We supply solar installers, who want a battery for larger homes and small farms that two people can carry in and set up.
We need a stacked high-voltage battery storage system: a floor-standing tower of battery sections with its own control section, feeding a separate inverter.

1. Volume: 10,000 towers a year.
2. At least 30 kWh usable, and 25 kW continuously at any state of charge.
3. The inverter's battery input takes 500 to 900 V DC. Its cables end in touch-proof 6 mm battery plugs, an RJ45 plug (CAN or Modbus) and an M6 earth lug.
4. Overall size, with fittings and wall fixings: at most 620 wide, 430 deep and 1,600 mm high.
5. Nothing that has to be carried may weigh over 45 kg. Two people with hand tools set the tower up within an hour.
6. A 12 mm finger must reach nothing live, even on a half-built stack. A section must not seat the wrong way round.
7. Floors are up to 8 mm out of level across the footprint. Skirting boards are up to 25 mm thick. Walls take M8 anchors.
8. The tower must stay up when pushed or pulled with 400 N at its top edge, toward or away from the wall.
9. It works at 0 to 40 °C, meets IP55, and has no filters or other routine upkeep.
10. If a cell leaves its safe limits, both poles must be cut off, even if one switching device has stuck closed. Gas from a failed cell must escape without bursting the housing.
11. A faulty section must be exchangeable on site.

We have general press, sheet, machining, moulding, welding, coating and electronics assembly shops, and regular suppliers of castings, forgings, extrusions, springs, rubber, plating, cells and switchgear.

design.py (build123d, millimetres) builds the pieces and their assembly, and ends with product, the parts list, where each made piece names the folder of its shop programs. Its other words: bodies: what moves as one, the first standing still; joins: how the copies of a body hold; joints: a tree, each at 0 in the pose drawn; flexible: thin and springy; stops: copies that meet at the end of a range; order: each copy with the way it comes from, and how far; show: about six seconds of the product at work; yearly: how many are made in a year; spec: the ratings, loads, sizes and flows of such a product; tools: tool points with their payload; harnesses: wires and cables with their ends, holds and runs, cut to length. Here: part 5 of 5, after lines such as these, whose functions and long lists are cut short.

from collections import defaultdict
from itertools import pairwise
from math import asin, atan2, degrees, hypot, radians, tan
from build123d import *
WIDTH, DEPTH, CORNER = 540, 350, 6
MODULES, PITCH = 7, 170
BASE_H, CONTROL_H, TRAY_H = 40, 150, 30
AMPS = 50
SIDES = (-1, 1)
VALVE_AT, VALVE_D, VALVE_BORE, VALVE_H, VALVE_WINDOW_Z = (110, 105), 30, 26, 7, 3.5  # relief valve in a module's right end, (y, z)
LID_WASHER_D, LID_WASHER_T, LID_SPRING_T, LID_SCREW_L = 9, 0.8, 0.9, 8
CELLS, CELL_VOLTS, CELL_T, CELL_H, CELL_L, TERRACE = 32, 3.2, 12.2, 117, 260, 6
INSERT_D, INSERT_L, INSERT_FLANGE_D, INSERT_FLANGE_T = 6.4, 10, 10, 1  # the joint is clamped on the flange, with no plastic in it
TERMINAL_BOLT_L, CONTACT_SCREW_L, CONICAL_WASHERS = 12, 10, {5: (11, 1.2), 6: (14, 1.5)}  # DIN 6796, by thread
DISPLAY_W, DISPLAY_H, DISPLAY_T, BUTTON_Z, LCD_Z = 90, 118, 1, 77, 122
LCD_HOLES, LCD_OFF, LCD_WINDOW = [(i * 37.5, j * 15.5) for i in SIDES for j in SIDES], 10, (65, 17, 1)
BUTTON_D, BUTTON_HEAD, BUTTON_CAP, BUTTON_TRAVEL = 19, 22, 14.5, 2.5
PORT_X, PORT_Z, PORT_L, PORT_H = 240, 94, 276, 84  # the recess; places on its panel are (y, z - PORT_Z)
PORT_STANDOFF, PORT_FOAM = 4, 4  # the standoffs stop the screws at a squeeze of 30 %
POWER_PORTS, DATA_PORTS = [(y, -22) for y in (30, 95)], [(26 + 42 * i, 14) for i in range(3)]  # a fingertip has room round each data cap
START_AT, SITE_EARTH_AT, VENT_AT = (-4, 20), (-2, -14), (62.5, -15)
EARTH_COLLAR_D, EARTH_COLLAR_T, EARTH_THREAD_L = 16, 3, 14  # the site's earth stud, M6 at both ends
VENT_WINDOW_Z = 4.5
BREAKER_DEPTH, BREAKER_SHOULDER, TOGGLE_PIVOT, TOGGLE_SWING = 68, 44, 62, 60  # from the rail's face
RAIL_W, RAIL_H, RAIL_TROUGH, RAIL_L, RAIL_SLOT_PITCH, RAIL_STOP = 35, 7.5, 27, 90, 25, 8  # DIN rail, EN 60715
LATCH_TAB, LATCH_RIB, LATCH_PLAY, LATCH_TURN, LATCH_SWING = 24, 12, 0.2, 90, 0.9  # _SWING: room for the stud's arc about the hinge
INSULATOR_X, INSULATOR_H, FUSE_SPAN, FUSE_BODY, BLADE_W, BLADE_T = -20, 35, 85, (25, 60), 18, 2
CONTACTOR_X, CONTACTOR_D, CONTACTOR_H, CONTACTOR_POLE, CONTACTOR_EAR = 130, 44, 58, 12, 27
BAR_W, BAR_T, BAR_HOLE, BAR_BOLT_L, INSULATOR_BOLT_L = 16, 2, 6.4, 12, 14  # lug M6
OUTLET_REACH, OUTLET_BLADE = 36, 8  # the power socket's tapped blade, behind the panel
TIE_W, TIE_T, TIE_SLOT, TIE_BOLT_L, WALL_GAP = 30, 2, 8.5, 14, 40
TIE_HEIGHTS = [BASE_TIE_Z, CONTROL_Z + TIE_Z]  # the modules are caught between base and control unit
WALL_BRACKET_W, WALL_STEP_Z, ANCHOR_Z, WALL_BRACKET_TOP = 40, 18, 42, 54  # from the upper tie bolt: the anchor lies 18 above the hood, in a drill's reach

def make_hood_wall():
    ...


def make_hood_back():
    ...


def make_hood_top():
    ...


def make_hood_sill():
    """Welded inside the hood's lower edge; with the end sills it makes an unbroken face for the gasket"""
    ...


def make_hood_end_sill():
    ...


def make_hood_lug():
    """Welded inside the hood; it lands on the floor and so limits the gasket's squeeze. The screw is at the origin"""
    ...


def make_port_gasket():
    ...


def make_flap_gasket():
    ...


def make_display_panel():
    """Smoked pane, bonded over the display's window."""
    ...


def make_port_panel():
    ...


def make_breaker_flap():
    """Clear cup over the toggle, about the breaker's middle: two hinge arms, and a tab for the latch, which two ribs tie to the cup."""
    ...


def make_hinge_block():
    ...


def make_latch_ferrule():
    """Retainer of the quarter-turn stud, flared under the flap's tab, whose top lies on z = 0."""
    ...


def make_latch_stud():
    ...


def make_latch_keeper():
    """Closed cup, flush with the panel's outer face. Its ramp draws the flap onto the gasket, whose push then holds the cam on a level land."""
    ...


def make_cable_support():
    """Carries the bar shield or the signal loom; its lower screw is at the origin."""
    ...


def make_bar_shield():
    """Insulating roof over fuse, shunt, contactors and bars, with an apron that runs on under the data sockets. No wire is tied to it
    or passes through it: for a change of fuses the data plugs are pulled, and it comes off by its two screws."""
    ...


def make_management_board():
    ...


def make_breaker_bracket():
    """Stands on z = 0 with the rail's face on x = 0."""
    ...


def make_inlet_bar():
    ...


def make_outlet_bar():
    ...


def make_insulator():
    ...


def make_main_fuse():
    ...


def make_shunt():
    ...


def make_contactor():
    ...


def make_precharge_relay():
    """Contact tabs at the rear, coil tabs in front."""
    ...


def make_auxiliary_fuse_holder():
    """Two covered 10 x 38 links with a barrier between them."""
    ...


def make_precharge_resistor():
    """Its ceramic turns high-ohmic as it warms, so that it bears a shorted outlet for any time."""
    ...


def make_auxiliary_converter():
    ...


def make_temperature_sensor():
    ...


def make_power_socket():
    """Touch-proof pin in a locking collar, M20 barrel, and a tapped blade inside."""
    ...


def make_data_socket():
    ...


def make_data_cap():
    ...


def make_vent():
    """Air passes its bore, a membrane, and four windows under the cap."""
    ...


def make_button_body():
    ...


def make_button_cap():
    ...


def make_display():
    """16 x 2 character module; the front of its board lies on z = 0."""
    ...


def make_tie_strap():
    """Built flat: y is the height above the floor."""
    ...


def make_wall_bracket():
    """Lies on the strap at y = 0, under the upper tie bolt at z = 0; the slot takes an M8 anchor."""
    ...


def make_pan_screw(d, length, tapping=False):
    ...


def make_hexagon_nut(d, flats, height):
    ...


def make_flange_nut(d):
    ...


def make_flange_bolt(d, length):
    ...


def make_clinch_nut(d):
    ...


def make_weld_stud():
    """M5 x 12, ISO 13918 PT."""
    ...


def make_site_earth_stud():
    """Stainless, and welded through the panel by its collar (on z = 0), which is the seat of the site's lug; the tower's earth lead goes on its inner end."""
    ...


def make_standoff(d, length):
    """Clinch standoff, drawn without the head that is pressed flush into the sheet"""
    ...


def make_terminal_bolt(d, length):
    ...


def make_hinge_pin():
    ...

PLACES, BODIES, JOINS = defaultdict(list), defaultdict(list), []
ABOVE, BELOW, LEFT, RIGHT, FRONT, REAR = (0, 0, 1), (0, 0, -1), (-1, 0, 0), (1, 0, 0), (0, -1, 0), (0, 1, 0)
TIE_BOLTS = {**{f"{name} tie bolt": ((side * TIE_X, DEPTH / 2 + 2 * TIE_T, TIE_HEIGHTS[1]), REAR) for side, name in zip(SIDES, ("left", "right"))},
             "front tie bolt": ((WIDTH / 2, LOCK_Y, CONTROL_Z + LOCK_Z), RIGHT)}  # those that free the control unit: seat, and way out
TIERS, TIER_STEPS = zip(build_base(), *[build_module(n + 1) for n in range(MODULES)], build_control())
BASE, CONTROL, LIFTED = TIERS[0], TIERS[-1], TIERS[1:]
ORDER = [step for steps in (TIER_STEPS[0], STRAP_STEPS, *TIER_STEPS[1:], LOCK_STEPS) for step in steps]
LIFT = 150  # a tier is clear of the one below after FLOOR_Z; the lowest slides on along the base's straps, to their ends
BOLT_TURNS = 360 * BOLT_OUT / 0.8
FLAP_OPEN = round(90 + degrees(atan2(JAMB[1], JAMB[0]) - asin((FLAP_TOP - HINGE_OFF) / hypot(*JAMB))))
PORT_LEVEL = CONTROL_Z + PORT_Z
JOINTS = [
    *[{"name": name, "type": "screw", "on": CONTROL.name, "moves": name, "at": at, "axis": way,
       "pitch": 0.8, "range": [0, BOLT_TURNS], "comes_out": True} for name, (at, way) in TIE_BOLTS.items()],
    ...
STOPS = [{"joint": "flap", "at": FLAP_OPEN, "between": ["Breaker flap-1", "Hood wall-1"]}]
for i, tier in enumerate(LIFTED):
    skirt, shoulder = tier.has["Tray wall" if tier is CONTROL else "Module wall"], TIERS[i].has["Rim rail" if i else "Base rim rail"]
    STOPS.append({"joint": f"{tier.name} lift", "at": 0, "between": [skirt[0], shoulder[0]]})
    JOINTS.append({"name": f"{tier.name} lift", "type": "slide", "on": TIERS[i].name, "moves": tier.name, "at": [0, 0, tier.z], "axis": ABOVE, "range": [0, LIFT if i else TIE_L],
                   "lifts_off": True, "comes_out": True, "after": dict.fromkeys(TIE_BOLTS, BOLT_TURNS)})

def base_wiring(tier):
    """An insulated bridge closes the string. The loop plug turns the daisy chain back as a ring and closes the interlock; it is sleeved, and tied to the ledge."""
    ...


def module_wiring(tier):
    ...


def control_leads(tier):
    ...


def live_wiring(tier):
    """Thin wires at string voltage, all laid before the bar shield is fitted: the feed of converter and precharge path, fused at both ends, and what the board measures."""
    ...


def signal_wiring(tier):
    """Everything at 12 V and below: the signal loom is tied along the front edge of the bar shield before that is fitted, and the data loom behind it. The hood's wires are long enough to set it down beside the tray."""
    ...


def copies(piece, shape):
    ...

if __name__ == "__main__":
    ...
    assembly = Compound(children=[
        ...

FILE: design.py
        *copies("Insulator", make_insulator()),  # Insulator
        *copies("Contactor", make_contactor()),  # Contactor
        *copies("Precharge relay", make_precharge_relay()),  # Precharge relay
        *copies("Precharge resistor", make_precharge_resistor()),  # Precharge resistor
        *copies("Auxiliary converter", make_auxiliary_converter()),  # Auxiliary converter
        *copies("Temperature sensor", make_temperature_sensor()),  # Temperature sensor
        *copies("Breaker bracket", make_breaker_bracket()),  # Breaker bracket
        *copies("Auxiliary fuse holder", make_auxiliary_fuse_holder()),  # Auxiliary fuse holder
        *copies("Cable support", make_cable_support()),  # Cable support
        *copies("Screw M4x8", make_pan_screw(4, 8)),  # Screw M4x8
        *copies("Screw M3x6", make_pan_screw(3, 6)),  # Screw M3x6
        *copies("Port panel", make_port_panel()),  # Port panel
        *copies("Port standoff", make_standoff(4, PORT_STANDOFF)),  # Port standoff
        *copies("Site earth stud", make_site_earth_stud()),  # Site earth stud
        *copies("Port gasket", make_port_gasket()),  # Port gasket
        *copies("Flap gasket", make_flap_gasket()),  # Flap gasket
        *copies("Hinge block", make_hinge_block()),  # Hinge block
        *copies("Hinge pin", make_hinge_pin()),  # Hinge pin
        *copies("Hinge screw", make_pan_screw(3, 6)),  # Hinge screw
        *copies("Panel screw", make_pan_screw(4, 6)),  # Panel screw
        *copies("Breaker flap", make_breaker_flap()),  # Breaker flap
        *copies("Latch ferrule", make_latch_ferrule()),  # Latch ferrule
        *copies("Latch stud", make_latch_stud()),  # Latch stud
        *copies("Latch keeper", make_latch_keeper()),  # Latch keeper
        *copies("Flange nut M6", make_flange_nut(6)),  # Flange nut M6
        *copies("Plus socket", make_power_socket()),  # Plus socket
        *copies("Locknut M20", make_hexagon_nut(20, 25, 5)),  # Locknut M20
        *copies("Minus socket", make_power_socket()),  # Minus socket
        *copies("Data socket", make_data_socket()),  # Data socket
        *copies("Vent", make_vent()),  # Vent
        *copies("Locknut M12", make_hexagon_nut(12, 17, 5)),  # Locknut M12
        *copies("Button body", make_button_body()),  # Button body
        *copies("Button nut", make_hexagon_nut(BUTTON_D, 22, 3)),  # Button nut
        *copies("Button cap", make_button_cap()),  # Button cap
        *copies("Data cap", make_data_cap()),  # Data cap
        *copies("Main fuse", make_main_fuse()),  # Main fuse
        *copies("Shunt", make_shunt()),  # Shunt
        *copies("Inlet bar", make_inlet_bar()),  # Inlet bar
        *copies("Outlet bar", make_outlet_bar()),  # Outlet bar
        *copies("Bar shield", make_bar_shield()),  # Bar shield
        *copies("Bar bolt", make_terminal_bolt(6, BAR_BOLT_L)),  # Bar bolt
        *copies("Insulator bolt", make_terminal_bolt(6, INSULATOR_BOLT_L)),  # Insulator bolt
        *copies("Insulator nut", make_clinch_nut(6)),  # Insulator nut
        *copies("Management board", make_management_board()),  # Management board
        *copies("Hood wall", make_hood_wall()),  # Hood wall
        *copies("Hood back", make_hood_back()),  # Hood back
        *copies("Hood top", make_hood_top()),  # Hood top
        *copies("Hood sill", make_hood_sill()),  # Hood sill
        *copies("Hood end sill", make_hood_end_sill()),  # Hood end sill
        *copies("Hood lug", make_hood_lug()),  # Hood lug
        *copies("Hood earth stud", make_weld_stud()),  # Hood earth stud
        *copies("Display standoff", make_standoff(2.5, LCD_OFF)),  # Display standoff
        *copies("Display panel", make_display_panel()),  # Display panel
        *copies("Display", make_display()),  # Display
        *copies("Display screw", make_pan_screw(2.5, 6)),  # Display screw
        *copies("Tie strap", make_tie_strap()),  # Tie strap
        *copies("Wall bracket", make_wall_bracket()),  # Wall bracket
        *copies("Tie bolt", make_flange_bolt(5, TIE_BOLT_L)),  # Tie bolt
    ])

WHITE, SLATE, ZINC = "#ececec paint", "#666c7e paint", "zinc steel"
STEEL, GALVANISED = "steel DC01", "galvanised steel DX51D"


def made(material, finish, *names):
    return {name: {"folder": name.lower().replace(" ", "_"), "material": material, "finish": finish} for name in names}


def unit(name, material, finish, grams, *threads, **more):
    return {"bought": name, "material": material, "finish": finish, "grams": grams, **({"threads": list(threads)} if threads else {}), **more}


def thread(male, d, pitch, start, end, x=0):
    return {"male": male, "d": d, "pitch": pitch, "from": [x, 0, start], "to": [x, 0, end]}


BUTTON = "panel push button 19 mm, momentary, flush, 5 A, lit 12 V"
BREAKER = "DC circuit breaker 2-pole 63 A 1000 V 6 kA, with shunt trip 12 V 18 W"
CAPTIVE = "quarter-turn wing stud 5 mm with cam and flare-in retainer"
OUTLET_THREADS = (thread(True, 20, 1.5, 0, -12),
                  {"male": False, "d": 6, "pitch": 1, "from": [0, OUTLET_BLADE / 2, -OUTLET_REACH], "to": [0, -OUTLET_BLADE / 2, -OUTLET_REACH]})

product = {
    "name": "Stacked high-voltage battery storage system",
    "yearly": 10000,
    "pieces": {
        **made(STEEL, WHITE, "Module wall", "Module back", "Module floor", "Floor beam", "Rim rail", "Left rim end", "Right rim end", "Cover ledge",
               "Tray wall", "Tray back", "Tray floor"),
        **made(STEEL, SLATE, "Base wall", "Base back", "Base floor", "Base rim end", "Base guide", "Foot channel",
               "Hood wall", "Hood back", "Hood top", "Hood sill", "Hood end sill", "Hood lug", "Port panel"),
        "Base rim rail": {"folder": "rim_rail", "material": STEEL, "finish": SLATE},
        "Base ledge": {"folder": "cover_ledge", "material": STEEL, "finish": SLATE},

        **made(GALVANISED, ZINC, "Lid", "Raised cover", "Guard half", "Base deck", "Mounting plate", "Partition", "Breaker bracket", "Cable support",
               "Tie strap", "Wall bracket"),
        **made("mild steel S235", "chrome", "Handle"),
        **made("cold-heading steel C10C", "chrome", "Handle post"),
        **made("rubber EPDM", "black rubber", "Stack seal", "Float bush"),
        **made("foam", "black foam", "Plug gasket", "Hood gasket", "Port gasket", "Flap gasket", "Swelling pad"),
        **made("PBT-GF30 V0", "black plastic", "Socket body", "Plug body", "Link carrier"),
        **made("brass C360", "gold", "Socket contact", "Pin contact"),
        **made("PC-ABS V0", "dark grey plastic", "Cassette", "End cassette"),
        **made("PC V0", "black plastic", "Link cover"),
        "Pack liner": {"folder": "pack_liner", "material": "polyester film", "finish": "white plastic", "flexible": True},
        **made("aluminium A380", "aluminium", "End plate"),
        **made("aluminium 6063-T6", "aluminium", "Hinge block"),
        "Pack strap": {"folder": "pack_strap", "material": "stainless spring steel 301", "finish": "stainless steel", "flexible": True},
        **made("copper ETP", "copper", "Tab link", "Wide link"),
        **made("copper ETP", "tin", "Plus terminal", "Minus terminal", "Inlet bar", "Outlet bar"),
        **made("FR4", "green", "Sense board", "Monitor board", "Management board"),
        **made("PC", "#626368 clear", "Display panel"),
        **made("PC V0", "clear", "Breaker flap", "Bar shield"),
        "Cell": unit(f"lithium iron phosphate pouch cell 3.2 V 50 Ah, {CELL_T} x {CELL_H} x {CELL_L}", "laminate pouch with tabs of nickel-plated copper (minus) and aluminium (plus)", "aluminium", 870),
        "Module fuse": unit("bolted battery fuse 100 A, 1000 V DC, 20 kA", "ceramic, copper blades", "white", 60),
        "Contact band": unit("louvred contact spring band for a 6 mm pin, 100 A", "beryllium copper", "gold", 0.14, flexible=True),
        "Signal socket": unit("signal connector insert 12-way, female, snap-in, 3 A", "PBT-GF30 V0", "black plastic", 4),
        "Signal plug": unit("signal connector insert 12-way, male, snap-in, 3 A", "PBT-GF30 V0", "black plastic", 6),
        "Breaker case": unit(BREAKER, "PA6-GF30 V0", "light grey plastic", 410),
        "Breaker toggle": unit(BREAKER, "PA6-GF30 V0", "black plastic", 8),
        "DIN rail": unit(f"DIN rail 35 x 7.5, slotted, EN 60715, {RAIL_L} long", GALVANISED, ZINC, 30),
        "Rail stop": unit("DIN rail end clamp, 8 mm, screwed", "PA6 V0", "grey plastic", 9),
        "Contactor": unit("sealed DC contactor 100 A 1000 V, coil 12 V 4 W, with leads", "PBT-GF30 V0, copper terminals", "black plastic", 200,
                          *[thread(False, 6, 1, CONTACTOR_H, CONTACTOR_H - 12, s * CONTACTOR_POLE) for s in SIDES]),
        "Main fuse": unit("bolted battery fuse 80 A, 1000 V DC, 50 kA", "ceramic, copper blades", "white", 95),
        "Auxiliary fuse holder": unit("covered fuse holder 2-pole 1000 V DC with tabs 4.8, and two links 10 x 38, 6 A", "PBT-GF30 V0, copper clips", "light grey plastic", 55),
        "Shunt": unit("current shunt 100 A 25 mV", "manganin copper alloy", "copper", 30),
        "Insulator": unit("busbar insulator 35 high M6, male-female, 1000 V", "BMC with brass inserts", "red plastic", 32,
                          thread(True, 6, 1, 0, -6), thread(False, 6, 1, INSULATOR_H, INSULATOR_H - 12)),
        "Precharge relay": unit("sealed DC relay 20 A 1000 V, coil 12 V 3 W", "PBT-GF30 V0", "black plastic", 70),
        "Precharge resistor": unit("self-protecting ceramic PTC resistor 175 ohm 70 W, 1000 V DC, aluminium-housed, with leads", "aluminium", "aluminium", 60),
        "Auxiliary converter": unit("isolated DC-DC converter 200-1000 V to 12 V, 40 W, with leads", "aluminium, potted", "black paint", 420),
        "Temperature sensor": unit("NTC temperature sensor 10 k on a ring lug M4, with leads", "copper", "tin", 3),
        "Plus socket": unit("battery panel socket 6 mm, 100 A 1500 V, IP67, keyed plus", "PA6-GF30 V0, copper blade", "orange plastic", 38, *OUTLET_THREADS),
        "Minus socket": unit("battery panel socket 6 mm, 100 A 1500 V, IP67, keyed minus", "PA6-GF30 V0, copper blade", "black plastic", 38, *OUTLET_THREADS),
        "Data socket": unit("RJ45 panel coupler M20, IP67", "PA6", "black plastic", 12, thread(True, 20, 1.5, 0, -10), thread(True, 22, 1.5, 14, 3)),
        "Data cap": unit("screw cap M22 for an RJ45 panel coupler", "PA6", "black plastic", 3, thread(False, 22, 1.5, 3, 15)),
        "Vent": unit("membrane vent plug M12 x 1.5, IP67", "PA6", "black plastic", 3, thread(True, 12, 1.5, 0, -9)),
        "Relief valve": unit("battery pressure relief and breather valve, snap-in 30, opens at 2 kPa, IP67", "PA6-GF30 V0", "light grey plastic", 9),
        "Locknut M20": unit("gland locknut M20 x 1.5", "PA6", "black plastic", 2, thread(False, 20, 1.5, 0, 5)),
        "Locknut M12": unit("gland locknut M12 x 1.5", "PA6", "black plastic", 1, thread(False, 12, 1.5, 0, 5)),
        "Button body": unit(BUTTON, "stainless steel 304", "stainless steel", 21.6, thread(True, BUTTON_D, 1, 0, -16)),
        "Button cap": unit(BUTTON, "stainless steel 304", "stainless steel", 3.6),
        "Button nut": unit("panel nut M19 x 1", "nickel brass", "nickel", 4.2, thread(False, BUTTON_D, 1, 0, 3)),
        "Display": unit("LCD module with I2C backpack 1602, 16 x 2, 80 x 36, 5 V", "glass-filled epoxy board", "green", 38),
        "Latch ferrule": unit(CAPTIVE, "stainless steel 304", "stainless steel", 8, set=True),
        "Latch stud": unit(CAPTIVE, "stainless steel 304", "stainless steel", 6.5),
        "Latch keeper": unit("sealed press-in receptacle for a quarter-turn stud 5 mm", "stainless steel 304", "stainless steel", 12),
        "Tie mount": unit("self-adhesive cable tie mount 13 x 13", "PA6", "white plastic", 0.5),
        "Levelling foot": unit("levelling foot, fixed base M10 x 30, base 30, 150 kg, hexagon socket in the stud", "zinc steel, PA6 base", "black plastic", 26, thread(True, 10, 1.5, 0, 30)),
        "Foot weld nut": unit("hexagon weld nut M10, DIN 929", "mild steel S235", "steel", 10, thread(False, 10, 1.5, 0, 8)),
        "Float screw": unit("thin-head shoulder screw 5.5 x 4.1, M4", "steel", ZINC, 3, thread(True, 4, 0.7, 0, -5)),
        **{name: unit(f"undercut countersunk screw M4 x 6, head 7, cross recess{coat}", "steel", ZINC, 0.7, thread(True, 4, 0.7, -0.9, -6))
           for name, coat in (("Cover screw", ""), ("Hood screw", ", with sealing thread coat"))},
        **{name: unit(f"self-sealing pan head screw M{d} x 6, cross recess", "stainless steel 304", "stainless steel", grams, thread(True, d, pitch, 0, -6))
           for name, d, pitch, grams in (("Panel screw", 4, 0.7, 1.4), ("Hinge screw", 3, 0.5, 0.6))},
        "Handle nut": unit("self-sealing flange nut M5, class 8, zinc plated", "steel, class 8", ZINC, 2.1, thread(False, 5, 0.8, 0, 5)),
        "Hood earth stud": unit("weld stud M5 x 12, ISO 13918 PT, steel 4.8, copper plated", "mild steel S235", "copper plated steel", 1.62, thread(True, 5, 0.8, 2, 12)),
        "Lid screw": unit("screw and washer assembly M4 x 8, pan head, cross recess, spring and plain washer, with sealing thread coat", "steel", ZINC, 2,
                          thread(True, 4, 0.7, 0, LID_WASHER_T + LID_SPRING_T - LID_SCREW_L)),
        "Guard rivet": unit("blind rivet 3 x 6, countersunk, aluminium, grip 1.5 to 3.5", "aluminium AlMg3.5", "aluminium", 0.3, set=True),
        **{name: unit(f"screw and washer assembly M{d} x {length}, {head} head, class 8.8, conical washer", "steel, class 8.8", ZINC, grams,
                      thread(True, d, pitch, 0, CONICAL_WASHERS[d][1] - length))
           for name, head, d, pitch, length, grams in (("Terminal bolt", "hexagon", 5, 0.8, TERMINAL_BOLT_L, 3.7), ("Contact screw", "socket button", 5, 0.8, CONTACT_SCREW_L, 3),
                                                       ("Bar bolt", "hexagon", 6, 1, BAR_BOLT_L, 6.2), ("Insulator bolt", "hexagon", 6, 1, INSULATOR_BOLT_L, 6.6))},
        "Terminal insert": unit("knurled heat-set insert M5 x 10, flange 10", "brass C360", "brass", 1.5, thread(False, 5, 0.8, 0, -INSERT_L)),
        "Tie bolt": unit(f"hex flange bolt M5 x {TIE_BOLT_L}, class 8.8, zinc plated, DIN 6921, with sealing thread coat", "steel, class 8.8", ZINC, 4.8,
                         thread(True, 5, 0.8, 0, -TIE_BOLT_L)),
        "Pack bolt": unit("hex flange bolt M6 x 16, class 8.8, zinc plated, DIN 6921", "steel, class 8.8", ZINC, 8.3, thread(True, 6, 1, -2, -16)),
        "Flange nut M5": unit("serrated flange nut M5, class 8, zinc plated, DIN 6923", "steel, class 8", ZINC, 2.1, thread(False, 5, 0.8, 0, 5)),
        "Flange nut M6": unit("serrated flange nut M6, stainless A2-70, DIN 6923", "stainless steel 304", "stainless steel", 3.8, thread(False, 6, 1, 0, 6)),
        "Site earth stud": unit(f"double-ended earthing stud M6 x {EARTH_THREAD_L} with a weld collar {EARTH_COLLAR_D} x {EARTH_COLLAR_T}, stainless A2", "stainless steel 304", "stainless steel", 10,
                                thread(True, 6, 1, EARTH_COLLAR_T, EARTH_COLLAR_T + EARTH_THREAD_L), thread(True, 6, 1, -1, -EARTH_THREAD_L)),
        **{name: {"bought": size} for name, size in {
            "Screw M4x6": "ISO7045 M4x6", "Screw M4x8": "ISO7045 M4x8", "Screw M3x6": "ISO7045 M3x6", "Display screw": "ISO7045 M2.5x6",
            "Plug screw": "TAPPING 3.5x9.5", "Monitor screw": "TAPPING 2.9x9.5", "Tie nut": "CLINCH M5", "Port standoff": "STANDOFF M4x4",
            "Earth stud": "STUD M5x12", "Board standoff": "STANDOFF M3x12",
            "Display standoff": "STANDOFF M2.5x10", "Insulator nut": "CLINCH M6", "Hinge pin": "ISO2338 3x40"}.items()},
    },
    "bodies": dict(BODIES),
    "joins": JOINS,
    "joints": JOINTS,
    "stops": STOPS,
    # String, 716.8 V, 50 A: each module's series pin, minus terminal, 32 cells, fuse, series socket; the return leads and the base's bridge close it.
    # Plus: pin, breaker, main fuse, contactor, socket. Minus: pin, breaker, shunt, contactor, socket.
    # Earth: site stud, a lead from its inner end to the tray's stud, hood, and down through the earth contacts to a stud in each module and in the base.
    # Feed, 716.8 V, fused at 6 A from both inlet bars: the converter, and resistor and relay across the plus contactor (4.6 A at first, for 1 s).
    # Outlet taps, fused at 6 A from both outlet bars: the end of that precharge path, and the board's reading of the outlet voltage.
    # Auxiliary, 12 V, 3 A, from the converter: the management board. Its signal loom reaches both contactors (0.33 A each), the breaker's trip (1.5 A), sensor and start button;
    # its data loom the ports; its front loom the relay (0.25 A) and the stack's daisy chain and interlock, which cuts the coils' supply; its hood loom the display and its button.
    # Monitor boards, two in a module, 51.2 V each, from their own sixteen cells over the cell taps (fused at 0.5 A).
    "harnesses": [*base_wiring(BASE), *[each for tier in TIERS[1:-1] for each in module_wiring(tier)],
                  *control_leads(CONTROL), *live_wiring(CONTROL), *signal_wiring(CONTROL)],
    "order": ORDER,
    "show": [
        {"move": dict.fromkeys(TIE_BOLTS, BOLT_TURNS), "seconds": 0.4},
        {"move": {f"{tier.name} lift": LIFT for tier in LIFTED[-2:]}, "seconds": 1.2},
        {"move": {f"{tier.name} lift": 0 for tier in LIFTED[-2:]}, "seconds": 1.2},
        {"move": dict.fromkeys(TIE_BOLTS, 0), "seconds": 0.4},
        {"move": {"latch": LATCH_TURN}, "seconds": 0.4},
        {"move": {"flap": FLAP_OPEN}, "seconds": 0.7},
        {"move": {"breaker": TOGGLE_SWING}, "seconds": 0.4},
        {"move": {"flap": 0}, "seconds": 0.7},
        {"move": {"latch": 0}, "seconds": 0.4},
        {"move": {"start button": BUTTON_TRAVEL}, "seconds": 0.3},
        {"move": {"start button": 0, "display button": BUTTON_TRAVEL}, "seconds": 0.3},
        {"move": {"display button": 0}, "seconds": 0.2},
    ],
    "spec": {
        "size": [WIDTH + DISPLAY_T + VALVE_H, DEPTH + WALL_GAP, TIE_HEIGHTS[1] + WALL_BRACKET_TOP],  # the housing of 540 x 350 x 1380 with relief valves and wall brackets
        "grams": 287000,
        "volts": round(MODULES * CELLS * CELL_VOLTS, 1), "amps": AMPS, "hz": 0, "ka": 2.5, "watts_lost": 700, "cooling": "AN", "ip": "IP55",
        "mates": [["DIN rail-1", "DIN rail"], ["Breaker case-1", "DIN foot"],
                  ["Port panel-1", "gland hole M20", [PORT_X, POWER_PORTS[0][0], PORT_LEVEL + POWER_PORTS[0][1]], RIGHT],
                  ["Port panel-1", "gland hole M12", [PORT_X, VENT_AT[0], PORT_LEVEL + VENT_AT[1]], RIGHT],
                  ["Site earth stud-1", "stud M6"]],
        "loads": [{"on": handle, "newtons": 200, "way": ABOVE} for handle in TIERS[-2].has["Handle"]],  # a module of 39 kg hangs on the two
        "flows": [{"of": "air", "in": [PORT_X - 8, VENT_AT[0], PORT_LEVEL + VENT_AT[1]],
                   "out": [PORT_X + VENT_WINDOW_Z, VENT_AT[0] + 6, PORT_LEVEL + VENT_AT[1]], "bore": 2},  # the control unit breathes through the port panel's vent
                  {"of": "air", "in": [WIDTH / 2 - 3, VALVE_AT[0], BASE_H + VALVE_AT[1]],
                   "out": [WIDTH / 2 + VALVE_WINDOW_Z, VALVE_AT[0] + VALVE_D / 2 + 2, BASE_H + VALVE_AT[1]], "bore": 3.5}],  # one of a relief valve's six windows
        "swap": {"pull": ABOVE, "grip": TIERS[-2].has["Handle"][0], "release": "tie bolts", "live": False, "tools": True},
    },
}
